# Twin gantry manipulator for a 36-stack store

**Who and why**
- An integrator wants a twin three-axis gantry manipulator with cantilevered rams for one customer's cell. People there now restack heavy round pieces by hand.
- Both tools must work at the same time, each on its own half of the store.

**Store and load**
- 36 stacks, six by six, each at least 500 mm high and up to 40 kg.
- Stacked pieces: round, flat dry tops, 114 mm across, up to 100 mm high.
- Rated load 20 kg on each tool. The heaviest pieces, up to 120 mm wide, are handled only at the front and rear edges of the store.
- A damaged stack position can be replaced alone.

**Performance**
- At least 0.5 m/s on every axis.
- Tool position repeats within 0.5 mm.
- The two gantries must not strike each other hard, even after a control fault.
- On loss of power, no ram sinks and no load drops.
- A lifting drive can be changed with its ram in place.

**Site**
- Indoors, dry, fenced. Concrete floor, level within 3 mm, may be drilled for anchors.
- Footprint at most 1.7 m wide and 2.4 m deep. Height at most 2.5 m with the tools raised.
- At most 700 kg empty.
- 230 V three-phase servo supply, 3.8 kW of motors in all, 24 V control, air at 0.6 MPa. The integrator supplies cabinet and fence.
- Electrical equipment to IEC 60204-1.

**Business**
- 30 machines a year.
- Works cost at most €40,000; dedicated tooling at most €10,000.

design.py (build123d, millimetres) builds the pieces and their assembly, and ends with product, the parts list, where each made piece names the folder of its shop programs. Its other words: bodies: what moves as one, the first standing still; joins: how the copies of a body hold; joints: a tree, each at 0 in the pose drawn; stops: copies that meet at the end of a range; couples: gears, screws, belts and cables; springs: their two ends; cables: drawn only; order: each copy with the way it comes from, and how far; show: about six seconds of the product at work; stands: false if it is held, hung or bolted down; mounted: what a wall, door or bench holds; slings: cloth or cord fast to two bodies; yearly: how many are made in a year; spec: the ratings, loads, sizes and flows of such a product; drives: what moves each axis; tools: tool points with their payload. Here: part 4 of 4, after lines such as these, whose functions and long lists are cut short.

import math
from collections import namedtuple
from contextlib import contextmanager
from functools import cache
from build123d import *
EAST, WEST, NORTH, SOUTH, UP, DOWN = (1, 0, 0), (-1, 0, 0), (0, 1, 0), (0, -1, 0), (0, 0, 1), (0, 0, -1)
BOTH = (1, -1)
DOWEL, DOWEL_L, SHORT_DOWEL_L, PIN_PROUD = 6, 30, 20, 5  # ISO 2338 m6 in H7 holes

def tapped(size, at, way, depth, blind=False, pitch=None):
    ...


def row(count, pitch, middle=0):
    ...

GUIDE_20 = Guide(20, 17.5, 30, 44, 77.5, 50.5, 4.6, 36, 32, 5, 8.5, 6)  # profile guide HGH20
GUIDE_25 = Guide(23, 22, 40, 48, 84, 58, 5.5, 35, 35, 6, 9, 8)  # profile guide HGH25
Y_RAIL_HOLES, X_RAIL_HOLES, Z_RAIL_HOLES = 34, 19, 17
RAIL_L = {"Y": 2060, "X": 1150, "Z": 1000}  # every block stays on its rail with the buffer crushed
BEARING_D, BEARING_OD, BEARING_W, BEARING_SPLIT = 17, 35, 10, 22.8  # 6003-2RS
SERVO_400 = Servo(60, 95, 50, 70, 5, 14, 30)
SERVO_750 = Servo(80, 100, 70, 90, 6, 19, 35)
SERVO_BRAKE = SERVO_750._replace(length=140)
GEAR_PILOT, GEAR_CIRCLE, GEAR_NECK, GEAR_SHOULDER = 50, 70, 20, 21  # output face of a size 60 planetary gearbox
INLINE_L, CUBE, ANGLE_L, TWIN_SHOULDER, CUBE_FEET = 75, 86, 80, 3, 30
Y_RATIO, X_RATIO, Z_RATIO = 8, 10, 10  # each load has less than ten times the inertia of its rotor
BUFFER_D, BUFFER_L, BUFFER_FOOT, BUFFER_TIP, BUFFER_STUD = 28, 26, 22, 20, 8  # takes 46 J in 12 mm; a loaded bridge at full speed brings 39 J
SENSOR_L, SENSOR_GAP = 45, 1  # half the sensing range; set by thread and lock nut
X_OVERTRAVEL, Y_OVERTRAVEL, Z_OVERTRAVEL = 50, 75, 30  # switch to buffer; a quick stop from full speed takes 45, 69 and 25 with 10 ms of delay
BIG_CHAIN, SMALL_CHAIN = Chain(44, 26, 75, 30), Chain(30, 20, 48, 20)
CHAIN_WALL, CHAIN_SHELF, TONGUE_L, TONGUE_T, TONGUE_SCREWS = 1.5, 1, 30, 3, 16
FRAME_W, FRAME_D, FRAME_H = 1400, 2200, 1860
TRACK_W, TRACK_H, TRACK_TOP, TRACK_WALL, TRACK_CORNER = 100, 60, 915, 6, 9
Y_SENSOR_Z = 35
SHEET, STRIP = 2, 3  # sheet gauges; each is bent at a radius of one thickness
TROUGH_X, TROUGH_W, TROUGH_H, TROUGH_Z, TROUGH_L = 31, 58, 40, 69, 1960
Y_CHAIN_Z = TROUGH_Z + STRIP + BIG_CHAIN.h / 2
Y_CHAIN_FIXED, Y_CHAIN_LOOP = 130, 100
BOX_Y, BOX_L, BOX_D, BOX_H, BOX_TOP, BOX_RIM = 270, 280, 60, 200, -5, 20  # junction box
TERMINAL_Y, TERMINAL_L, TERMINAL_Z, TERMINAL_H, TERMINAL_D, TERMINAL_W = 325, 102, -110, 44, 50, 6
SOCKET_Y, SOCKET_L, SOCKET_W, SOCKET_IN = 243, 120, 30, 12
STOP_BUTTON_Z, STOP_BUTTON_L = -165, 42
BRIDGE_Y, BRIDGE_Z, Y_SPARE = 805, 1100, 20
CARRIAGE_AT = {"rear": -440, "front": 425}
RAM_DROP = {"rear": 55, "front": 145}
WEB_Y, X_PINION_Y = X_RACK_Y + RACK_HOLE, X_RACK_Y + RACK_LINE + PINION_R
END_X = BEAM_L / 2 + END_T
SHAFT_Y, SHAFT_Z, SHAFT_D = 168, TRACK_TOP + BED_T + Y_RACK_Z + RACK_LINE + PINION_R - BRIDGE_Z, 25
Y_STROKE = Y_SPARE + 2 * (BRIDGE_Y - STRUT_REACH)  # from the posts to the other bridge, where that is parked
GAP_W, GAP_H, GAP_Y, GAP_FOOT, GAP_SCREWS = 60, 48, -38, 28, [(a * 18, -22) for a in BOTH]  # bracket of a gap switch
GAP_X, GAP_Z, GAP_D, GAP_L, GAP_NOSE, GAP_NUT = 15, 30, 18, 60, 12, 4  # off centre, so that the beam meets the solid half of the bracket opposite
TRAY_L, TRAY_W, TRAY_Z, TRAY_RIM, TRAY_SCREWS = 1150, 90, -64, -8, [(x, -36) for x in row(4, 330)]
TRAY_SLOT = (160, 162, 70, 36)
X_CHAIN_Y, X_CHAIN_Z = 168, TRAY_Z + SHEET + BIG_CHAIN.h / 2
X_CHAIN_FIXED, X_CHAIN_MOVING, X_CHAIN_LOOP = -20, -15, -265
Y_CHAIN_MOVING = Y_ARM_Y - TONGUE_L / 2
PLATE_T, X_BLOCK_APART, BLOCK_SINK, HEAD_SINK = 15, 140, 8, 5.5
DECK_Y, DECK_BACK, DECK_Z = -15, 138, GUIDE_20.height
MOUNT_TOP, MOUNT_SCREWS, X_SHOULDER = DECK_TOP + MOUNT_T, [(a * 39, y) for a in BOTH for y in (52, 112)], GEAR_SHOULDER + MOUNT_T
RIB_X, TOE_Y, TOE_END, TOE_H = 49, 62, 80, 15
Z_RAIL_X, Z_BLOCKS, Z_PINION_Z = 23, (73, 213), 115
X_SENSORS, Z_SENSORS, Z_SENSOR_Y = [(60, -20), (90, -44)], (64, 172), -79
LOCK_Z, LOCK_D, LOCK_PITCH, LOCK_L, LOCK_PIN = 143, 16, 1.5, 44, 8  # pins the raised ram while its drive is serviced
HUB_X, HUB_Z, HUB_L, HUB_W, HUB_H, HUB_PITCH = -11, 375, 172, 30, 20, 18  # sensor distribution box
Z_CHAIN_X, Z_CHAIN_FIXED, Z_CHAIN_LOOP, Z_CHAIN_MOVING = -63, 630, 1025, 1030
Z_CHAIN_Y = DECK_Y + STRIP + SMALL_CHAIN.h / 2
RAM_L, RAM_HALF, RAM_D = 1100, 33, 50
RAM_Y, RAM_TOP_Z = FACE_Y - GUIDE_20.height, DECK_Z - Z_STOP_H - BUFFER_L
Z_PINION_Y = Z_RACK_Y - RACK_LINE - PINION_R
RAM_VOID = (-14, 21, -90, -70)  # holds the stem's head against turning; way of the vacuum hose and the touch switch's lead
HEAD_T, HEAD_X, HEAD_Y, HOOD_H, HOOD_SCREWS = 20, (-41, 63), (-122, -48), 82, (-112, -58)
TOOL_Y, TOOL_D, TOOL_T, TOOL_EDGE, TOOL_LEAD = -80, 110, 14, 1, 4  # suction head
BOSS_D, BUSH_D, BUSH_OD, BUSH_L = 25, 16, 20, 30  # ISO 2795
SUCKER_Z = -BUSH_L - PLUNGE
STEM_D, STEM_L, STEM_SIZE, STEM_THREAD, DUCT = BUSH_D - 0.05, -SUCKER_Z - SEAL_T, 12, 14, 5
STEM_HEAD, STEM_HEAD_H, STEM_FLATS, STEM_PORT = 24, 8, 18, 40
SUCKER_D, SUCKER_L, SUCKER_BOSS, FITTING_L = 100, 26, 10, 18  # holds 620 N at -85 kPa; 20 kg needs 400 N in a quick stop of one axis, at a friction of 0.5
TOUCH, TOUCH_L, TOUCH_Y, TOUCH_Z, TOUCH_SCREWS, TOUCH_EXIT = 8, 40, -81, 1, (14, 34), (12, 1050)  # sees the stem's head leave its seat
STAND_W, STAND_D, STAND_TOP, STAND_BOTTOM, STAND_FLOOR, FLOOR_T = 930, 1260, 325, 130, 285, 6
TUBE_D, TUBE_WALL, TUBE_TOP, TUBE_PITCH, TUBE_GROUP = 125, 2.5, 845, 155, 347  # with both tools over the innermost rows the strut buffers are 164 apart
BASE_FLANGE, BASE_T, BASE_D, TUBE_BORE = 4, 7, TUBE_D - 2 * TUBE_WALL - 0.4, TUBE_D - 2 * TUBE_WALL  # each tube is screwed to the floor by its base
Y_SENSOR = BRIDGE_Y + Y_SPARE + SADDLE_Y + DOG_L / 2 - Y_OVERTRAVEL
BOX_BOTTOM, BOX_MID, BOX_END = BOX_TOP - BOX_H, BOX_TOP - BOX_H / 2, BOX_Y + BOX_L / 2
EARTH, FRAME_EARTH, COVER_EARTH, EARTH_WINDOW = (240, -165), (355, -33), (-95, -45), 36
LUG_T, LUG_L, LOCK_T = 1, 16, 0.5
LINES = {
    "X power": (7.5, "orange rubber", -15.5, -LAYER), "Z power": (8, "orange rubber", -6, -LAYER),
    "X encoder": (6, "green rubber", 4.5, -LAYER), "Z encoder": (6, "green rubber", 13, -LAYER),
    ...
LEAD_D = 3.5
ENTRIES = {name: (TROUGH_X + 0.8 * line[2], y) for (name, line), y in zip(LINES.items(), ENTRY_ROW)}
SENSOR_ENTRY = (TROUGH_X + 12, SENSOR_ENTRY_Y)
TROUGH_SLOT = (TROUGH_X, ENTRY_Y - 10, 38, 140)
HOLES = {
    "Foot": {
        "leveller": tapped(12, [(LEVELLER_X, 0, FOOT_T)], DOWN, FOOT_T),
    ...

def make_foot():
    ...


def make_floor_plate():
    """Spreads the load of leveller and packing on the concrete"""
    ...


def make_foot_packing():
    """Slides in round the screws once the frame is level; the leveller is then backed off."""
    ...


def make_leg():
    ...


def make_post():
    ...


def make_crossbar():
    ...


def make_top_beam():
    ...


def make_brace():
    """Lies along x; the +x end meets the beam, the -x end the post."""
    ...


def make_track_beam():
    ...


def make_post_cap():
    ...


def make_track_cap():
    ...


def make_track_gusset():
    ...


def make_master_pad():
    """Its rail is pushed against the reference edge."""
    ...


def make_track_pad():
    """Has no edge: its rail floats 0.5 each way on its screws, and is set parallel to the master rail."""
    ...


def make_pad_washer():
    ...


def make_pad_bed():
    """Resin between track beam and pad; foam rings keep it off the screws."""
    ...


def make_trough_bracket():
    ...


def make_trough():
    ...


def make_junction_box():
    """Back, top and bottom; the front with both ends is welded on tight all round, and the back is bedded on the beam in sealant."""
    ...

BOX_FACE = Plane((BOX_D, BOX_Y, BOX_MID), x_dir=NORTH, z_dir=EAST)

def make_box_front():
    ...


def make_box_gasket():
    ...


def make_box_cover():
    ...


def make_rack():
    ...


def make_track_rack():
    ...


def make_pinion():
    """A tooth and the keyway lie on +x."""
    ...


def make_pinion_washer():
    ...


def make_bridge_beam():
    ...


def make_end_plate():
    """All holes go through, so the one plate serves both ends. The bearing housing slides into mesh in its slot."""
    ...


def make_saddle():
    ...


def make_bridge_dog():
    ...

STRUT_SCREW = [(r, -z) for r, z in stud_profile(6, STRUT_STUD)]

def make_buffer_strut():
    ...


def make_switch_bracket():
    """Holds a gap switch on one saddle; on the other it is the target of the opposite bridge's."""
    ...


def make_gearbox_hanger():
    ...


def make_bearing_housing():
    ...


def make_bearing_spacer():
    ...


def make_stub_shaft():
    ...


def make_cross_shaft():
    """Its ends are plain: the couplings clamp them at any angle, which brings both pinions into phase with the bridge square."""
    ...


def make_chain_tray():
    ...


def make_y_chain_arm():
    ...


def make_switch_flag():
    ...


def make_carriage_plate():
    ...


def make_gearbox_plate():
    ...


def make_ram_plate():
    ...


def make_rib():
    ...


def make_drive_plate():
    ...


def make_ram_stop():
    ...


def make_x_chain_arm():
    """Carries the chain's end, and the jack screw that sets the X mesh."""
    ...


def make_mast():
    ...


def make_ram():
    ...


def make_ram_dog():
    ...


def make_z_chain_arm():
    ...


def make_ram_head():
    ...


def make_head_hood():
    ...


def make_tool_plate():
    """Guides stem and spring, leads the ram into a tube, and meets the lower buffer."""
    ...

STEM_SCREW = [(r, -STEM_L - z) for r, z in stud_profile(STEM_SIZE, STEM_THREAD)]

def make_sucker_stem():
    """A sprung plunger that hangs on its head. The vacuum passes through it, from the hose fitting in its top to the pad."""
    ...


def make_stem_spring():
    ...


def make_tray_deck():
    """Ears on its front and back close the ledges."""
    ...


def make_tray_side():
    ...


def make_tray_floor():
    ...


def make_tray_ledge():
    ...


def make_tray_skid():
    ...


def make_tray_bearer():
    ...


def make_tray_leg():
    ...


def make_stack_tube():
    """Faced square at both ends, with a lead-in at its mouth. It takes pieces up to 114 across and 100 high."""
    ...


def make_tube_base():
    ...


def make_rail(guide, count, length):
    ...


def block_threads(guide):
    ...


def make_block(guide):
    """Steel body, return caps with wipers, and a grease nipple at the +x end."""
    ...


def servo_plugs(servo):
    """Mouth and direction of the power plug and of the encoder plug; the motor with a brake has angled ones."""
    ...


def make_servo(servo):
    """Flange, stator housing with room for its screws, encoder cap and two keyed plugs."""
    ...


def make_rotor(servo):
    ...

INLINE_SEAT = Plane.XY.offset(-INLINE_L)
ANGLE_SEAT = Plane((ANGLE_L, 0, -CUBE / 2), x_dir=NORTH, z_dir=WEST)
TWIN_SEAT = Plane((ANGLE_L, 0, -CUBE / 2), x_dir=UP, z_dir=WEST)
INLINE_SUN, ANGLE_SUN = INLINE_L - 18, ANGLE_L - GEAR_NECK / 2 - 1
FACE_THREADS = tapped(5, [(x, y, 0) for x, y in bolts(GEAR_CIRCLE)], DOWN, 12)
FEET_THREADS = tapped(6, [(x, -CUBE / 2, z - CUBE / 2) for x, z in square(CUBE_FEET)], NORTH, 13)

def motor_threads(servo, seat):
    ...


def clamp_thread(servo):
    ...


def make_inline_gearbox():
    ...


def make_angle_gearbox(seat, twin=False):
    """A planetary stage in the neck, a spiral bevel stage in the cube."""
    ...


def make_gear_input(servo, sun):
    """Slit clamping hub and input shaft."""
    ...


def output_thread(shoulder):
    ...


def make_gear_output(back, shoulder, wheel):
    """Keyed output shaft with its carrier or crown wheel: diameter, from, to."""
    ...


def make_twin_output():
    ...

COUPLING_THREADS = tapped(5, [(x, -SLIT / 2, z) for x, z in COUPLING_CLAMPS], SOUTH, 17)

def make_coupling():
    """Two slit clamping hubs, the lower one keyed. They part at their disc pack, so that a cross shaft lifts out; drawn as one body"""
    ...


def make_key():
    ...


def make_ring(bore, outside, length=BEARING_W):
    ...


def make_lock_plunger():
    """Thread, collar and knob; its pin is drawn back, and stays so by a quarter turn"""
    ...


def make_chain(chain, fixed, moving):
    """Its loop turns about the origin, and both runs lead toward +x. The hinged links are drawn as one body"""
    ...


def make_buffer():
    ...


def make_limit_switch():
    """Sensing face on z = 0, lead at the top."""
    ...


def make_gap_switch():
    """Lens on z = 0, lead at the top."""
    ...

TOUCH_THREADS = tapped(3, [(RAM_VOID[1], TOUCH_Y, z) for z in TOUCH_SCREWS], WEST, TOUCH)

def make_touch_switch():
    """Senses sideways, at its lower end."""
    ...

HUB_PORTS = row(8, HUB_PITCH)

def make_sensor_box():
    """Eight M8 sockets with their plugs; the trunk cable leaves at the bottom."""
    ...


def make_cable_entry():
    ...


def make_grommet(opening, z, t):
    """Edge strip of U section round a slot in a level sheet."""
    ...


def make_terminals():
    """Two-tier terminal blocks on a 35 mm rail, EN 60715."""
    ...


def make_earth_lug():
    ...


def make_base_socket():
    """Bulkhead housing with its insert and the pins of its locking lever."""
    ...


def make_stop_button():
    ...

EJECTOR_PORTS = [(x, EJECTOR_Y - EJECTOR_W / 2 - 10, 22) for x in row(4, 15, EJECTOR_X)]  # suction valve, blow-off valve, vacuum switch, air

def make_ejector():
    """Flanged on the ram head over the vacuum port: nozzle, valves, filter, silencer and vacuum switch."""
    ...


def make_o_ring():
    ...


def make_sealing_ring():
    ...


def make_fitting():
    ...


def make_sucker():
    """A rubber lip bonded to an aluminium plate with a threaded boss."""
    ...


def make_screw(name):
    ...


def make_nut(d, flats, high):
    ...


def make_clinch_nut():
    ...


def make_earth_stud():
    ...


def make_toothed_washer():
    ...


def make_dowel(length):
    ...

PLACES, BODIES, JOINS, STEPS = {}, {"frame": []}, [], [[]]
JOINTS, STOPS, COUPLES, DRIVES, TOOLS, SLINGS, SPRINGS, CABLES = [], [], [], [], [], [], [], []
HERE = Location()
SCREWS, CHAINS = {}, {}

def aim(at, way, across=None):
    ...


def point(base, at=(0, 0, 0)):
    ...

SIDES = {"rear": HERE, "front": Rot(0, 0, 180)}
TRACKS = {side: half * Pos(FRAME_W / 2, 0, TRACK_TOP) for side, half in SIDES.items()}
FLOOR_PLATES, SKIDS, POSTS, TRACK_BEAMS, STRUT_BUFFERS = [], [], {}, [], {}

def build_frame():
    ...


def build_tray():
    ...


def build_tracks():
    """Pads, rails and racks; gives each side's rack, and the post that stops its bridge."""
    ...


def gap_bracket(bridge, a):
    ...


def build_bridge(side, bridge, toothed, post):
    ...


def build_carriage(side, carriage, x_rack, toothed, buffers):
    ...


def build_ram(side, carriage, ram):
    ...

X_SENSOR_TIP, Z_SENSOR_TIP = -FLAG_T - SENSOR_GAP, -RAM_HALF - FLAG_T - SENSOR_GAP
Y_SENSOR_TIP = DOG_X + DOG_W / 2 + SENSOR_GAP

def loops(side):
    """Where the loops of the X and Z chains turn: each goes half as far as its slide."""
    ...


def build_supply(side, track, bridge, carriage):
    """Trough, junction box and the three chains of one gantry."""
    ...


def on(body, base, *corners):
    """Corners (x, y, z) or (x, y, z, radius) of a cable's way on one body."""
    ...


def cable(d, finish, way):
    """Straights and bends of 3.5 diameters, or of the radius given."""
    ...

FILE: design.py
def lay_cables(side, track, bridge, carriage, ram):
    beam, slide, lift = f"{side} bridge", f"{side} carriage", f"{side} ram"
    x_loop, z_loop = loops(side)
    r, terminal_top, socket_top = BIG_CHAIN.r, TERMINAL_Z + TERMINAL_H / 2, BOX_BOTTOM + SOCKET_IN
    y_seat = aim((CUBE / 2, SHAFT_Y, SHAFT_Z), EAST, SOUTH) * TWIN_SEAT.location
    x_seat = aim((0, X_PINION_Y, MOUNT_TOP), DOWN, EAST) * INLINE_SEAT.location
    z_seat = aim((-RIB_X - PLATE_T, Z_PINION_Y, Z_PINION_Z), EAST, NORTH) * ANGLE_SEAT.location
    plugs = {f"{axis} {use}": point(seat, mouth) for axis, seat, servo in (("Y", y_seat, SERVO_750), ("X", x_seat, SERVO_400), ("Z", z_seat, SERVO_BRAKE)) for use, (mouth, _) in zip(("power", "encoder"), servo_plugs(servo))}
    ports = [(HUB_X, DECK_Y + STRIP + HUB_H + 16, HUB_Z + z) for z in HUB_PORTS]

    def z_chain(across, out):
        """Through the Z chain, and from its moving end to so far in front of it."""
        x, y, top = Z_CHAIN_X + across, Z_CHAIN_Y - 2 * SMALL_CHAIN.r, z_loop + SMALL_CHAIN.r - RAM_TOP_Z + RAM_DROP[side]
        low = Z_CHAIN_MOVING - TONGUE_L - 25
        return (on(slide, carriage, (x, Z_CHAIN_Y, Z_CHAIN_FIXED - 70), (x, Z_CHAIN_Y, Z_CHAIN_FIXED))
                + on(lift, ram, (x, Z_CHAIN_Y, top, SMALL_CHAIN.r), (x, y, top, SMALL_CHAIN.r), (x, y, low), (x, y - out, low)))

    def to_ejector(across, port, out=48):
        high = RAM_L + HEAD_T + port[2]
        return z_chain(across, out) + on(lift, ram, (port[0], Z_CHAIN_Y - 2 * SMALL_CHAIN.r - out, high), (port[0], port[1], high))

    def from_port(k):
        """From one of the upper sockets of the sensor box; the highest lead lies nearest."""
        x, y, z = ports[k]
        behind = y + 16 + 5 * (len(ports) - 1 - k)
        return on(slide, carriage, (x, y, z), (x, behind, z), (x, behind, HUB_Z + HUB_L / 2 + 10))

    for name, (d, finish, across, inward) in LINES.items():
        (entry, y), x = ENTRIES[name], TROUGH_X + across
        low, high, lane = Y_CHAIN_Z + inward, Y_CHAIN_Z + 2 * r - inward, X_CHAIN_Y + across
        start = terminal_top if name in ("signals", "gap switch") else socket_top
        way = on("frame", track, (entry, y, start), (entry, y, BOX_TOP), (entry, y, low), (x, Y_CHAIN_FIXED + TONGUE_L, low), (x, Y_CHAIN_LOOP - r + inward, low, r - inward), (x, Y_CHAIN_LOOP - r + inward, high, r - inward))
        level, floor, x = high + TRACK_TOP - BRIDGE_Z, X_CHAIN_Z - inward, FRAME_W / 2 + x
        way += on(beam, bridge, (x, Y_CHAIN_MOVING, level))
        if name == "gap switch":
            px, py, pz = point(gap_bracket(HERE, 1), (GAP_X, GAP_Y - GAP_NOSE + GAP_L, GAP_Z))
            cable(d, finish, way + on(beam, bridge, (x, 128, level), (x, 128, -30), (px, 128, pz), (px, py, pz)))
            continue
        way += on(beam, bridge, (x, lane, level, 45 + across), (END_X + 40, lane, level, 60), (END_X - 70, lane, floor, 60))
        if name.startswith("Y"):
            px, py, pz = plugs[name]
            drop = TRAY_SLOT[0] - 15
            way += on(beam, bridge, (drop, lane, floor), (drop, lane, -106), (drop - 35, py, pz), (px, py, pz))
        else:
            top, over = X_CHAIN_Z + 2 * r + inward, 254
            way += on(beam, bridge, (x_loop - r - inward, lane, floor, r + inward), (x_loop - r - inward, lane, top, r + inward))
            way += on(slide, carriage, (X_CHAIN_MOVING + TONGUE_L, lane, top))
            if name.startswith("X"):
                px, py, pz = plugs[name]
                way += on(slide, carriage, (95 - across, lane, top), (95 - across, py, pz), (px, py, pz))
            elif name.startswith("Z"):
                px, py, pz = plugs[name]
                behind = 132 + across
                way += on(slide, carriage, (76, lane, top), (76, behind, pz), (px, behind, pz), (px, py, pz))
            elif name == "signals":
                way += on(slide, carriage, (52, lane, top), (HUB_X + 9, lane, over), (HUB_X + 9, DECK_Y + STRIP + 15, over), (HUB_X + 9, DECK_Y + STRIP + 15, HUB_Z - HUB_L / 2 + 14))
            else:
                way += on(slide, carriage, (52, lane, top), (15, lane, over), (15, Z_CHAIN_Y, over), (15, Z_CHAIN_Y, 500)) + to_ejector(9, EJECTOR_PORTS[3])
        cable(d, finish, way)
    for k, port in enumerate(EJECTOR_PORTS[:3]):
        cable(LEAD_D, "black rubber", from_port(4 + k) + to_ejector(4.5 * k - 10.5, port))
    (x, z), y, inside = TOUCH_EXIT, Z_CHAIN_Y - 2 * SMALL_CHAIN.r - 36, RAM_VOID[1] - TOUCH / 2
    cable(LEAD_D, "black rubber", from_port(7) + z_chain(3, 36) + on(lift, ram, (x, y, z), (x, TOUCH_Y, z), (x, TOUCH_Y, z - 30), (inside, TOUCH_Y, z - 90), (inside, TOUCH_Y, TOUCH_Z + TOUCH_L)))
    for (x, low), (px, py, pz), (lane, z) in zip(X_SENSORS, ports, ((77, 100), (84, 75))):
        tail = X_SENSOR_TIP - SENSOR_L
        cable(LEAD_D, "black rubber", on(slide, carriage, (x, tail, low), (x, tail - 18, low), (lane, tail - 18, z), (lane, 12 + x / 4, z), (72, py + 20, pz - 70), (px, py + 20, pz), (px, py, pz)))
    for z, (px, py, pz), clear_of_motor in zip(Z_SENSORS, ports[2:], (-165, -101)):
        cable(LEAD_D, "black rubber", on(slide, carriage, (Z_SENSOR_TIP - SENSOR_L, Z_SENSOR_Y, z), (clear_of_motor, Z_SENSOR_Y, z), (clear_of_motor, -30, 215), (-45, py + 20, pz - 60), (px, py + 20, pz), (px, py, pz)))
    tail, (x, entry) = Y_SENSOR_TIP + SENSOR_L, SENSOR_ENTRY
    cable(LEAD_D, "black rubber", on("frame", track, (tail, Y_SENSOR, Y_SENSOR_Z), (tail + 15, Y_SENSOR, Y_SENSOR_Z), (tail + 15, Y_SENSOR - 50, Y_SENSOR_Z), (x, Y_SENSOR - 130, Y_SENSOR_Z), (x, entry, Y_SENSOR_Z), (x, entry, BOX_TOP), (x, entry, terminal_top)))
    waves = [(9 * (-1) ** k - 1, TOOL_Y, z) for k, z in enumerate(row(15, 60, RAM_L / 2))]  # slack for the plunger, and to plug the hose with the head lifted
    cable(6, "blue plastic", on(f"{side} plunger", ram, (0, TOOL_Y, STEM_HEAD_H + 8), (0, TOOL_Y, 60)) + on(lift, ram, *waves, (0, TOOL_Y, RAM_L - 60), (0, TOOL_Y, RAM_L - 8)))
    terminal_bottom, y = TERMINAL_Z - TERMINAL_H / 2, SOCKET_Y + SOCKET_L / 2 - 8
    cable(9, "grey rubber", on("frame", track, (TROUGH_X, y, socket_top), (TROUGH_X, y, terminal_bottom)))
    y = BOX_END - STOP_BUTTON_L
    cable(5, "yellow rubber", on("frame", track, (BOX_D / 2, y, STOP_BUTTON_Z), (BOX_D / 2, y - 25, STOP_BUTTON_Z), (BOX_D / 2, y - 25, terminal_bottom)))
    y, z = EARTH
    cable(3, "green rubber", on("frame", track, (SHEET + 2, y + LUG_L, z), (SHEET + 2, y + 60, z), (12, y + 60, terminal_bottom)))
    y, z = FRAME_EARTH
    cable(3, "green rubber", on("frame", track, (2, y - LUG_L, z), (2, y - LUG_L - 6, z), (16, y - 36, z), (16, y - 36, terminal_top)))
    x, y, z = BOX_FACE.from_local_coords((*COVER_EARTH, 0))  # with a loop, so that the cover can be lifted off
    cable(3, "green rubber", on("frame", track, (x, y + LUG_L, z), (x, y + 40, z), (x - 8, y + 80, z), (x - 8, y + 80, z - 28), (x - 12, TERMINAL_Y, z - 28), (x - 16, TERMINAL_Y, terminal_bottom)))


build_frame()
build_tray()
for side, stops in build_tracks().items():
    bridge = SIDES[side] * Pos(0, BRIDGE_Y, BRIDGE_Z)
    carriage = bridge * Pos(CARRIAGE_AT[side], 0, 0)
    ram = carriage * Pos(0, 0, RAM_TOP_Z - RAM_DROP[side])
    build_carriage(side, carriage, *build_bridge(side, bridge, *stops))
    build_ram(side, carriage, ram)
for (side, half), other in zip(SIDES.items(), reversed(SIDES)):
    STOPS.append({"joint": f"{side} Y", "at": Y_STROKE - Y_SPARE, "between": [STRUT_BUFFERS[side, 1], STRUT_BUFFERS[other, -1]]})
    bridge = half * Pos(0, BRIDGE_Y, BRIDGE_Z)
    carriage = bridge * Pos(CARRIAGE_AT[side], 0, 0)
    build_supply(side, TRACKS[side], bridge, carriage)
    lay_cables(side, TRACKS[side], bridge, carriage, carriage * Pos(0, 0, RAM_TOP_Z - RAM_DROP[side]))


def placed(piece, shape):
    return [place * shape for place in PLACES[piece]]


def placed_screws(piece):
    return placed(piece, make_screw(SCREWS[piece]))


def placed_chain(piece):
    return placed(piece, make_chain(*CHAINS[piece]))


if __name__ == "__main__":
    assembly = Compound(children=[
        *placed("Track beam", make_track_beam()),  # Track beam
        *placed("Master pad", make_master_pad()),  # Master pad
        *placed("Leg", make_leg()),  # Leg
        *placed("Foot", make_foot()),  # Foot
        *placed("Foot packing", make_foot_packing()),  # Foot packing
        *placed("Floor plate", make_floor_plate()),  # Floor plate
        *placed("Post", make_post()),  # Post
        *placed("Track gusset", make_track_gusset()),  # Track gusset
        *placed("Track cap", make_track_cap()),  # Track cap
        *placed("Post cap", make_post_cap()),  # Post cap
        *placed("Top beam", make_top_beam()),  # Top beam
        *placed("Brace", make_brace()),  # Brace
        *placed("Track pad", make_track_pad()),  # Track pad
        *placed("Pad washer", make_pad_washer()),  # Pad washer
        *placed("Pad bed", make_pad_bed()),  # Pad bed
        *placed("Crossbar", make_crossbar()),  # Crossbar
        *placed("Lock nut", make_nut(12, 18, 10.8)),  # Lock nut
        *placed("Tray deck", make_tray_deck()),  # Tray deck
        *placed("Tray floor", make_tray_floor()),  # Tray floor
        *placed("Tray bearer", make_tray_bearer()),  # Tray bearer
        *placed("Tray side", make_tray_side()),  # Tray side
        *placed("Tray ledge", make_tray_ledge()),  # Tray ledge
        *placed("Tray leg", make_tray_leg()),  # Tray leg
        *placed("Tray skid", make_tray_skid()),  # Tray skid
        *placed("Stack tube", make_stack_tube()),  # Stack tube
        *placed("Tube base", make_tube_base()),  # Tube base
        *placed("Y rail", make_rail(GUIDE_25, Y_RAIL_HOLES, RAIL_L["Y"])),  # Y rail
        *placed("Y block", make_block(GUIDE_25)),  # Y block
        *placed("Track rack", make_track_rack()),  # Track rack
        *placed("Buffer", make_buffer()),  # Buffer
        *placed("Bridge beam", make_bridge_beam()),  # Bridge beam
        *placed("X rail", make_rail(GUIDE_20, X_RAIL_HOLES, RAIL_L["X"])),  # X rail
        *placed("X block", make_block(GUIDE_20)),  # X block
        *placed("Rack", make_rack()),  # Rack
        *placed("Switch flag", make_switch_flag()),  # Switch flag
        *placed("Y gearbox", make_angle_gearbox(TWIN_SEAT, twin=True)),  # Y gearbox
        *placed("Y gearbox output", make_twin_output()),  # Y gearbox output
        *placed("Y gearbox input", make_gear_input(SERVO_750, ANGLE_SUN)),  # Y gearbox input
        *placed("Y motor", make_servo(SERVO_750)),  # Y motor
        *placed("Y motor rotor", make_rotor(SERVO_750)),  # Y motor rotor
        *placed("Gearbox hanger", make_gearbox_hanger()),  # Gearbox hanger
        *placed("Key", make_key()),  # Key
        *placed("Cross shaft", make_cross_shaft()),  # Cross shaft
        *placed("Coupling", make_coupling()),  # Coupling
        *placed("Bearing housing", make_bearing_housing()),  # Bearing housing
        *placed("Bearing spacer", make_bearing_spacer()),  # Bearing spacer
        *placed("Bearing outer ring", make_ring(BEARING_SPLIT + 0.2, BEARING_OD)),  # Bearing outer ring
        *placed("Bearing inner ring", make_ring(BEARING_D, BEARING_SPLIT)),  # Bearing inner ring
        *placed("Stub shaft", make_stub_shaft()),  # Stub shaft
        *placed("End plate", make_end_plate()),  # End plate
        *placed("Pinion", make_pinion()),  # Pinion
        *placed("Pinion washer", make_pinion_washer()),  # Pinion washer
        *placed("Dowel", make_dowel(DOWEL_L)),  # Dowel
        *placed("Short dowel", make_dowel(SHORT_DOWEL_L)),  # Short dowel
        *placed("Jack nut", make_nut(6, 10, 3)),  # Jack nut
        *placed("Saddle", make_saddle()),  # Saddle
        *placed("Buffer strut", make_buffer_strut()),  # Buffer strut
        *placed("Switch bracket", make_switch_bracket()),  # Switch bracket
        *placed("Gap switch", make_gap_switch()),  # Gap switch
        *placed("Gap nut", make_nut(GAP_D, 24, GAP_NUT)),  # Gap nut
        *placed("Bridge dog", make_bridge_dog()),  # Bridge dog
        *placed("Chain tray", make_chain_tray()),  # Chain tray
        *placed("Clinch nut", make_clinch_nut()),  # Clinch nut
        *placed("Tray grommet", make_grommet(TRAY_SLOT, TRAY_Z, SHEET)),  # Tray grommet
        *placed("Carriage plate", make_carriage_plate()),  # Carriage plate
        *placed("Gearbox plate", make_gearbox_plate()),  # Gearbox plate
        *placed("X gearbox", make_inline_gearbox()),  # X gearbox
        *placed("X gearbox output", make_gear_output(-23, X_SHOULDER, (44, -23, -14))),  # X gearbox output
        *placed("X gearbox input", make_gear_input(SERVO_400, INLINE_SUN)),  # X gearbox input
        *placed("X motor", make_servo(SERVO_400)),  # X motor
        *placed("X motor rotor", make_rotor(SERVO_400)),  # X motor rotor
        *placed("Ram", make_ram()),  # Ram
        *placed("Z rail", make_rail(GUIDE_20, Z_RAIL_HOLES, RAIL_L["Z"])),  # Z rail
        *placed("Z block", make_block(GUIDE_20)),  # Z block
        *placed("Tool plate", make_tool_plate()),  # Tool plate
        *placed("Sucker stem", make_sucker_stem()),  # Sucker stem
        *placed("Stem bush", make_ring(BUSH_D, BUSH_OD + 0.04, BUSH_L)),  # Stem bush
        *placed("Stem spring", make_stem_spring()),  # Stem spring
        *placed("Touch switch", make_touch_switch()),  # Touch switch
        *placed("Hose fitting", make_fitting()),  # Hose fitting
        *placed("Sealing ring", make_sealing_ring()),  # Sealing ring
        *placed("Sucker", make_sucker()),  # Sucker
        *placed("Ram head", make_ram_head()),  # Ram head
        *placed("O ring", make_o_ring()),  # O ring
        *placed("Ejector", make_ejector()),  # Ejector
        *placed("Head hood", make_head_hood()),  # Head hood
        *placed("Ram dog", make_ram_dog()),  # Ram dog
        *placed("Z chain arm", make_z_chain_arm()),  # Z chain arm
        *placed("Ram plate", make_ram_plate()),  # Ram plate
        *placed("Ram stop", make_ram_stop()),  # Ram stop
        *placed("Mast", make_mast()),  # Mast
        *placed("Lock plunger", make_lock_plunger()),  # Lock plunger
        *placed("Sensor box", make_sensor_box()),  # Sensor box
        *placed("Rib", make_rib()),  # Rib
        *placed("Drive plate", make_drive_plate()),  # Drive plate
        *placed("Z gearbox", make_angle_gearbox(ANGLE_SEAT)),  # Z gearbox
        *placed("Z gearbox output", make_gear_output(9 - CUBE, GEAR_SHOULDER, (50, -32, -22))),  # Z gearbox output
        *placed("Z gearbox input", make_gear_input(SERVO_BRAKE, ANGLE_SUN)),  # Z gearbox input
        *placed("Z motor", make_servo(SERVO_BRAKE)),  # Z motor
        *placed("Z motor rotor", make_rotor(SERVO_BRAKE)),  # Z motor rotor
        *placed("Limit switch", make_limit_switch()),  # Limit switch
        *placed("Switch nut", make_nut(8, 13, 4)),  # Switch nut
        *placed("Trough bracket", make_trough_bracket()),  # Trough bracket
        *placed("Trough", make_trough()),  # Trough
        *placed("Trough grommet", make_grommet(TROUGH_SLOT, TROUGH_Z, STRIP)),  # Trough grommet
        *placed("Junction box", make_junction_box()),  # Junction box
        *placed("Box front", make_box_front()),  # Box front
        *placed("Box gasket", make_box_gasket()),  # Box gasket
        *placed("Cable entry", make_cable_entry()),  # Cable entry
        *placed("Base socket", make_base_socket()),  # Base socket
        *placed("Terminals", make_terminals()),  # Terminals
        *placed("Earth lug", make_earth_lug()),  # Earth lug
        *placed("Toothed washer", make_toothed_washer()),  # Toothed washer
        *placed("Box cover", make_box_cover()),  # Box cover
        *placed("Earth stud", make_earth_stud()),  # Earth stud
        *placed("Earth nut", make_nut(4, 7, 3.2)),  # Earth nut
        *placed("Stop button", make_stop_button()),  # Stop button
        *placed("Button nut", make_nut(22, 27, 5)),  # Button nut
        *placed("Y chain arm", make_y_chain_arm()),  # Y chain arm
        *placed("X chain arm", make_x_chain_arm()),  # X chain arm
        *placed_chain("Y chain"),  # Y chain
        *placed_chain("X chain rear"),  # X chain rear
        *placed_chain("Z chain rear"),  # Z chain rear
        *placed_chain("X chain front"),  # X chain front
        *placed_chain("Z chain front"),  # Z chain front
        *placed_screws("Button screw M4x10"),  # Button screw M4x10
        *placed_screws("Button screw M4x8"),  # Button screw M4x8
        *placed_screws("Button screw M5x10"),  # Button screw M5x10
        *placed_screws("Button screw M5x12"),  # Button screw M5x12
        *placed_screws("Button screw M6x10"),  # Button screw M6x10
        *placed_screws("Cap screw M12x25"),  # Cap screw M12x25
        *placed_screws("Cap screw M3x16"),  # Cap screw M3x16
        *placed_screws("Cap screw M4x12"),  # Cap screw M4x12
        *placed_screws("Cap screw M4x16"),  # Cap screw M4x16
        *placed_screws("Cap screw M5x12"),  # Cap screw M5x12
        *placed_screws("Cap screw M5x16"),  # Cap screw M5x16
        *placed_screws("Cap screw M5x20"),  # Cap screw M5x20
        *placed_screws("Cap screw M6x20"),  # Cap screw M6x20
        *placed_screws("Cap screw M6x25"),  # Cap screw M6x25
        *placed_screws("Cap screw M6x30"),  # Cap screw M6x30
        *placed_screws("Cap screw M6x40"),  # Cap screw M6x40
        *placed_screws("Cap screw M8x30"),  # Cap screw M8x30
        *placed_screws("Cap screw M8x35"),  # Cap screw M8x35
        *placed_screws("Flat screw M4x10"),  # Flat screw M4x10
        *placed_screws("Flat screw M4x8"),  # Flat screw M4x8
        *placed_screws("Flat screw M6x16"),  # Flat screw M6x16
        *placed_screws("Leveller M12x40"),  # Leveller M12x40
        *placed_screws("Set screw M6x16"),  # Set screw M6x16
        *placed_screws("Set screw M6x30"),  # Set screw M6x30
    ])

# ================================================================ Product
STEEL, SHEET_STEEL, ALLOY, EXTRUDED = "mild steel S235", "steel DC01", "aluminium 6061-T6", "aluminium 6063-T6"
GREY, BLUE, DARK, BLACK = "#969694 paint", "#5f739c paint", "#5c5f61 anodised aluminium", "#2c2d2f anodised aluminium"
MADE = [
    (STEEL, GREY, ["Foot", "Leg", "Post", "Crossbar", "Top beam", "Brace", "Track beam", "Post cap", "Track cap", "Track gusset", "Master pad", "Track pad"]),
    (STEEL, GREY, ["Tray ledge", "Tray skid", "Tray leg", "Tray bearer", "Tray floor"]),
    (SHEET_STEEL, GREY, ["Tray deck", "Tray side", "Junction box", "Box front", "Box cover"]),
    ("foam", "black rubber", ["Box gasket"]),
    (SHEET_STEEL, BLUE, ["Trough"]),
    (STEEL, BLUE, ["Trough bracket"]),
    (STEEL, "#686b6d paint", ["Y chain arm", "X chain arm"]),
    (SHEET_STEEL, "#686b6d paint", ["Chain tray", "Z chain arm", "Mast", "Switch bracket"]),
    (SHEET_STEEL, "#2c2d2f paint", ["Head hood"]),
    (STEEL, "zinc steel", ["Switch flag", "Pinion washer", "Pad washer", "Floor plate", "Foot packing"]),
    (STEEL, "blackened steel", ["Bridge dog", "Ram dog", "Ram stop", "Buffer strut"]),
    ("steel C45", "blackened steel", ["Rack", "Track rack"]),
    ("steel C45", "steel", ["Stub shaft", "Bearing spacer"]),
    ("steel C45", "nickel", ["Sucker stem"]),
    ("spring steel", "zinc steel", ["Stem spring"]),
    ("steel C45", "#9c2f2c paint", ["Cross shaft"]),
    ("case-hardening steel 16MnCr5", "steel", ["Pinion"]),
    (EXTRUDED, DARK, ["Bridge beam", "Ram"]),
    (ALLOY, BLACK, ["End plate", "Saddle", "Gearbox hanger", "Carriage plate", "Gearbox plate", "Ram plate", "Rib", "Drive plate", "Ram head"]),
    (ALLOY, "aluminium", ["Bearing housing", "Tool plate"]),
    (EXTRUDED, "#4a444e anodised aluminium", ["Stack tube"]),
    (ALLOY, "#4a444e anodised aluminium", ["Tube base"]),
]


def threads(*rows, male=False):
    return [{"male": male, "d": holes.d, "pitch": holes.pitch, "from": list(at), "to": list(Vector(at) + Vector(holes.way) * holes.depth)} for holes in rows for at in holes.at]


def stud(size, start, length, pitch=None):
    return threads(tapped(size, [(0, 0, start)], DOWN, length, pitch=pitch), male=True)


def turned_thread(profile):
    (r, start), (_, end) = profile[2], profile[-1]
    return stud(round(2 * r), max(start, end), abs(end - start))


def bought(name, material, finish, grams, threaded=None, **more):
    return {"bought": name, "material": material, "finish": finish, "grams": grams, **({"threads": threaded} if threaded else {}), **more}


PIECES = {name: {"folder": name.lower().replace(" ", "_"), "material": material, "finish": finish} for material, finish, names in MADE for name in names}
PIECES["Sucker stem"]["threads"] = turned_thread(STEM_SCREW)
PIECES["Buffer strut"]["threads"] = turned_thread(STRUT_SCREW)
PIECES["Saddle"]["threads"] = threads(*[HOLES["Saddle"][f"buffer {b}"] for b in BOTH])
PIECES["Foot"]["threads"] = threads(HOLES["Foot"]["leveller"])
PIECES |= {piece: {"bought": kind} for piece, kind in SCREWS.items()}
for axis, size, block_grams, rail_grams in (("Y", GUIDE_25, 510, 6600), ("X", GUIDE_20, 300, 2540), ("Z", GUIDE_20, 300, 2210)):
    name = f"linear ball guide HGH{25 if size is GUIDE_25 else 20}CA, rail {RAIL_L[axis]} long"
    PIECES[f"{axis} rail"] = bought(name, "bearing steel 100Cr6", "steel", rail_grams)
    PIECES[f"{axis} block"] = bought(name, "bearing steel 100Cr6", "blackened steel", block_grams, threads(block_threads(size)))
for axis, servo, seat, mount, name, gears, grams in (
        ("Y", SERVO_750, TWIN_SEAT, FEET_THREADS, "750 W 2.4 Nm", f"right-angle planetary gearbox {Y_RATIO}:1, 40 Nm, two output ends", (1750, 550, 2900, 600, 280)),
        ("X", SERVO_400, INLINE_SEAT, FACE_THREADS, "400 W 1.27 Nm", f"planetary gearbox size 60, {X_RATIO}:1, 20 Nm, long shaft", (900, 300, 850, 230, 170)),
        ("Z", SERVO_BRAKE, ANGLE_SEAT, FACE_THREADS, "750 W 2.4 Nm with spring-applied brake 24 V", f"right-angle planetary gearbox {Z_RATIO}:1, 40 Nm", (2400, 650, 2900, 520, 280))):
    name = f"AC servo motor 230 V {name}, 3000 rpm, 17-bit absolute encoder"
    PIECES[f"{axis} motor"] = bought(name, ALLOY, "black paint", grams[0])
    PIECES[f"{axis} motor rotor"] = bought(name, "steel C45", "steel", grams[1])
    PIECES[f"{axis} gearbox"] = bought(gears, ALLOY, {"Y": "#24332e paint", "X": "#55585a paint", "Z": "#6e675c paint"}[axis], grams[2], threads(mount, motor_threads(servo, seat)))
    PIECES[f"{axis} gearbox output"] = bought(gears, "alloy steel 42CrMo4", "steel", grams[3], threads(output_thread(X_SHOULDER if axis == "X" else GEAR_SHOULDER)) if axis != "Y" else None)
    PIECES[f"{axis} gearbox input"] = bought(gears, "alloy steel 42CrMo4", "steel", grams[4], threads(clamp_thread(servo)))
for piece, (size, fixed, moving) in CHAINS.items():
    length = round(fixed + moving + math.pi * size.r, -1)
    PIECES[piece] = bought(f"energy chain {size.w} x {size.h}, R{size.r}, {length:.0f} long, with {'shelves, dividers and ' if size is BIG_CHAIN else ''}strain-relief end brackets", "PA6", "#5f739c plastic" if piece[0] != "X" else "#2a2e3a plastic", round(length * size.w / 120), flexible=True)
PIECES |= {
    "Bearing inner ring": bought("sealed ball bearing 6003-2RS, 17 x 35 x 10", "bearing steel 100Cr6", "steel", 13),
    "Bearing outer ring": bought("sealed ball bearing 6003-2RS, 17 x 35 x 10", "bearing steel 100Cr6", "steel", 26),
    "Clinch nut": {"bought": "CLINCH M4"},
    "Toothed washer": bought("toothed lock washer DIN 6797 A 4.3", "spring steel", "zinc steel", 0.1),
    "Dowel": {"bought": f"ISO2338 {DOWEL}x{DOWEL_L}"},
    "Short dowel": {"bought": f"ISO2338 {DOWEL}x{SHORT_DOWEL_L}"},
    "Jack nut": {"bought": "ISO4035 M6"},
    "Pad bed": bought("pourable epoxy chocking resin", "epoxy", "#3d3f41 plastic", 800),
    "Stem bush": bought("oil-filled sintered bronze bush ISO 2795 16 x 20 x 30", "sintered bronze", "bronze", 23),
    "Lock plunger": bought("indexing plunger M16 x 1.5 with long thread, pin 8 and rest position", "free-cutting steel 11SMnPb30", "blackened steel", 95, stud(LOCK_D, 0, LOCK_L, LOCK_PITCH)),
    "Lock nut": {"bought": "ISO4032 M12"},
    "Switch nut": {"bought": "ISO4035 M8x1"},
    "Key": bought("parallel key DIN 6885 A 5 x 5 x 20", "steel C45", "steel", 3),
    "Coupling": bought("disc coupling 42 x 50 with clamping hubs, bores 16, one with keyway, 25 Nm", ALLOY, BLACK, 170, threads(COUPLING_THREADS)),
    "Buffer": bought("elastomer profile damper 28 x 26, 46 J in 12 mm, with steel stud M6", "TPU", "black rubber", 14, stud(6, 0, BUFFER_STUD)),
    "Limit switch": bought("inductive limit switch M8 x 45, range 2 mm, 24 V, PNP, normally closed, with lead", "brass C360", "nickel", 15, stud(8, SENSOR_L - 6, SENSOR_L - 6.5, 1)),
    "Touch switch": bought("inductive switch 8 x 8 x 40, side sensing, range 2 mm, 24 V, PNP, with lead", "brass C360", "nickel", 14, threads(TOUCH_THREADS)),
    "Gap switch": bought("laser distance switch M18 x 60, range 50 to 1000 mm, 24 V, PNP, normally closed, with lead", "brass C360", "nickel", 55, stud(GAP_D, GAP_L - 12, GAP_L - 13, 1)),
    "Gap nut": bought("sensor nut M18 x 1", "brass C360", "nickel", 8, threads(tapped(GAP_D, [(0, 0, 0)], UP, GAP_NUT, pitch=1))),
    "Sensor box": bought("sensor and actuator distribution box 24 V, eight M8 sockets", "PBT-GF30", "black plastic", 150),
    "Cable entry": bought("split cable entry frame IP54 with ten grommets and strain relief", "PA6-GF30", "black plastic", 90),
    "Terminals": bought("two-tier terminal blocks 500 V 24 A, 26 ways, on a 35 mm rail", "PA6 V0", "grey plastic", 200),
    "Earth lug": bought("ring terminal M4 for 2.5 mm2", "copper", "tin", 1),
    "Base socket": bought("heavy-duty modular connector IP65 500 V 16 A with screened motor and encoder modules, signal and air modules", "aluminium A380", "grey paint", 300),
    "Stop button": bought("emergency stop button 22 mm, 24 V, two normally closed contacts", "PA6 V0", "red plastic", 45, stud(22, 0, 16, 1.5)),
    "Button nut": bought("lock nut M22 x 1.5", "PA6", "black plastic", 3, threads(tapped(22, [(0, 0, 0)], UP, 5, pitch=1.5))),
    "Ejector": bought("vacuum ejector -85 kPa with normally open suction valve and blow-off valve 24 V 1 W, check valve, filter and vacuum switch", "PBT-GF30", "black plastic", 210),
    "Hose fitting": bought("push-in fitting M5 with gasket, for 6 mm hose", "brass C360", "nickel", 5, stud(5, 0, 4)),
    "Sucker": bought("flat suction pad 100, NBR lip on an aluminium plate, M12", ALLOY, "black rubber", 140, threads(tapped(STEM_SIZE, [(0, 0, 0)], DOWN, STEM_THREAD))),
    "Sealing ring": bought("sealing ring DIN 7603 A 12 x 15.5 x 1.5", "copper", "copper", 1),
    "O ring": {"bought": "ORING 7x1.5"},
    "Trough grommet": bought("edge protection strip for 3 mm sheet", "rubber EPDM", "black rubber", 5),
    "Tray grommet": bought("edge protection strip for 2 mm sheet", "rubber EPDM", "black rubber", 3),
    "Earth stud": bought("self-clinching stud M4 x 10 with head", "cold-heading steel C10C", "zinc steel", 1, stud(4, 10, 8)),
    "Earth nut": {"bought": "ISO4032 M4"},
}


def over(side, lane, line):
    """Joint values that set a ram over a tube; lanes count along the bridge, lines from the outside."""
    return {f"{side} X": row(6, TUBE_PITCH)[lane] - CARRIAGE_AT[side], f"{side} Y": BRIDGE_Y + TOOL_Y - TUBE_GROUP - (1 - line) * TUBE_PITCH}


def waiting(side):
    """Joint values just inside the limit switches."""
    return {f"{side} X": math.copysign(row(6, TUBE_PITCH)[-1], CARRIAGE_AT[side]) - CARRIAGE_AT[side], f"{side} Y": Y_OVERTRAVEL + 10 - Y_SPARE}


def rams(rear, front):
    """Joint values for each ram's depth under its top stop."""
    return {"rear Z": RAM_DROP["rear"] - rear, "front Z": RAM_DROP["front"] - front}


RAISED, LANDED = Z_OVERTRAVEL + 2, BRIDGE_Z + RAM_TOP_Z + SUCKER_Z - SUCKER_L - STAND_FLOOR - BASE_T  # depths for travelling, and with the pad on a tube's base

product = {
    "name": "Twin three-axis gantry manipulator with cantilevered rams",
    "yearly": 30,
    "pieces": PIECES,
    "bodies": BODIES,
    "joins": JOINS,
    # The Y ranges overlap: the controller keeps the bridges apart, behind it the gap switches stop both 150 before they meet, and behind these stand the strut buffers.
    # Over the tray a ram goes deeper than 150 only into a tube, with 5 of room all round, and X and Y then stand still.
    # With a piece on the pad they stand still from a depth of 50, and the tool moves one axis at a time.
    # A raised pad is 123 over the mouths; a piece too tall or too wide for the tubes is handled in front of the tray and behind it.
    "joints": JOINTS,
    "stops": STOPS,
    "springs": SPRINGS,
    "couples": COUPLES,  # each Y shaft has a second pinion, on the other track's rack
    "drives": DRIVES,
    "tools": TOOLS,
    "slings": SLINGS,  # energy chains; the buffers end each stroke before a chain is taut

    # Electrics, the same for each gantry. The cabinet with controller, drives and safety relay plugs into the base socket.
    #   Motor rails, 230 V three-phase from one servo drive each: Y 4.4 A (limited to 6.6), X 2.8 A (4.2), Z 4.4 A (6.6); orange cables, 4 x 1 mm2; the socket bears 16 A.
    #   Each drive has its own breaker in the cabinet, and guards its motor against overload.
    #   Z brake, 24 V 0.3 A from the Z drive's brake output: a further pair in the Z power cable.
    #   Encoders, 5 V 0.1 A each from their drives: green cables.
    #   Motor and encoder cables run uncut from their plugs to screened modules of the socket, which clamp their screens; the terminals carry only 24 V and earth.
    #   Control rail, 24 V 2 A from the cabinet: the Y limit switch and the gap switch (black leads to the terminals); two X and two Z limit switches, the touch switch, the ejector's
    #   two valves and its vacuum switch (a black lead each to the eight sockets of the sensor box, then the grey signal cable), each on an input or output of the controller.
    #   A limit switch makes a quick stop, at 5 m/s2 on X and Y and 10 m/s2 on Z; beyond it the axis only creeps, at 250 mm/s at most.
    #   Either gap switch stops both bridges so, and lets them creep apart. The touch switch stops its ram, which nears a stack at 300 mm/s, within 13 of the plunger's 30.
    #   Stop button, 24 V: two channels (yellow lead) to the safety relay. All six drives make their quick stop, both Z brakes drop, and then the torque is cut;
    #   the fence's door switch does the same. If the mains fail, the drives short their motors to brake them.
    #   Earth: from the socket to each motor in its power cable, to the terminals, and by leads with their own screws to box, cover and frame.
    #   Air, 0.6 MPa: blue hose from the socket to the ejector; a second hose leads the vacuum down the ram. Without current the pad keeps sucking; the blow-off valve lets go.
    #   Between socket and terminals the single cores are drawn as one bundle
    "cables": CABLES,
    "order": STEPS[0],
    "show": [
        {"move": rams(RAISED, RAISED) | waiting("rear") | waiting("front"), "seconds": 0.4},
        {"move": over("rear", 1, 0) | over("front", 4, 0), "seconds": 0.5},
        {"move": rams(LANDED, 430), "seconds": 1.7},
        {"move": rams(LANDED + 10, 440) | {"rear plunger": 10}, "seconds": 0.1},
        {"move": rams(LANDED, 430) | {"rear plunger": 0}, "seconds": 0.1},
        {"move": rams(RAISED, RAISED), "seconds": 1.7},
        {"move": over("rear", 3, 0) | over("front", 2, 0), "seconds": 0.8},  # loaded: first X, then Y
        {"move": over("rear", 3, 1) | over("front", 2, 2), "seconds": 0.8},
        {"move": rams(230, 200), "seconds": 0.5},
        {"move": rams(RAISED, RAISED), "seconds": 0.5},
        {"move": over("rear", 1, 0) | over("front", 4, 0), "seconds": 0.8},
    ],
    "stands": False,
    "mounted": FLOOR_PLATES + SKIDS,  # anchored through their holes; the anchors and the cell's fence belong to the site; the shims under the skids come with the store and are not drawn
    "spec": {"grams": 645000, "volts": 230, "watts": 3800},
}
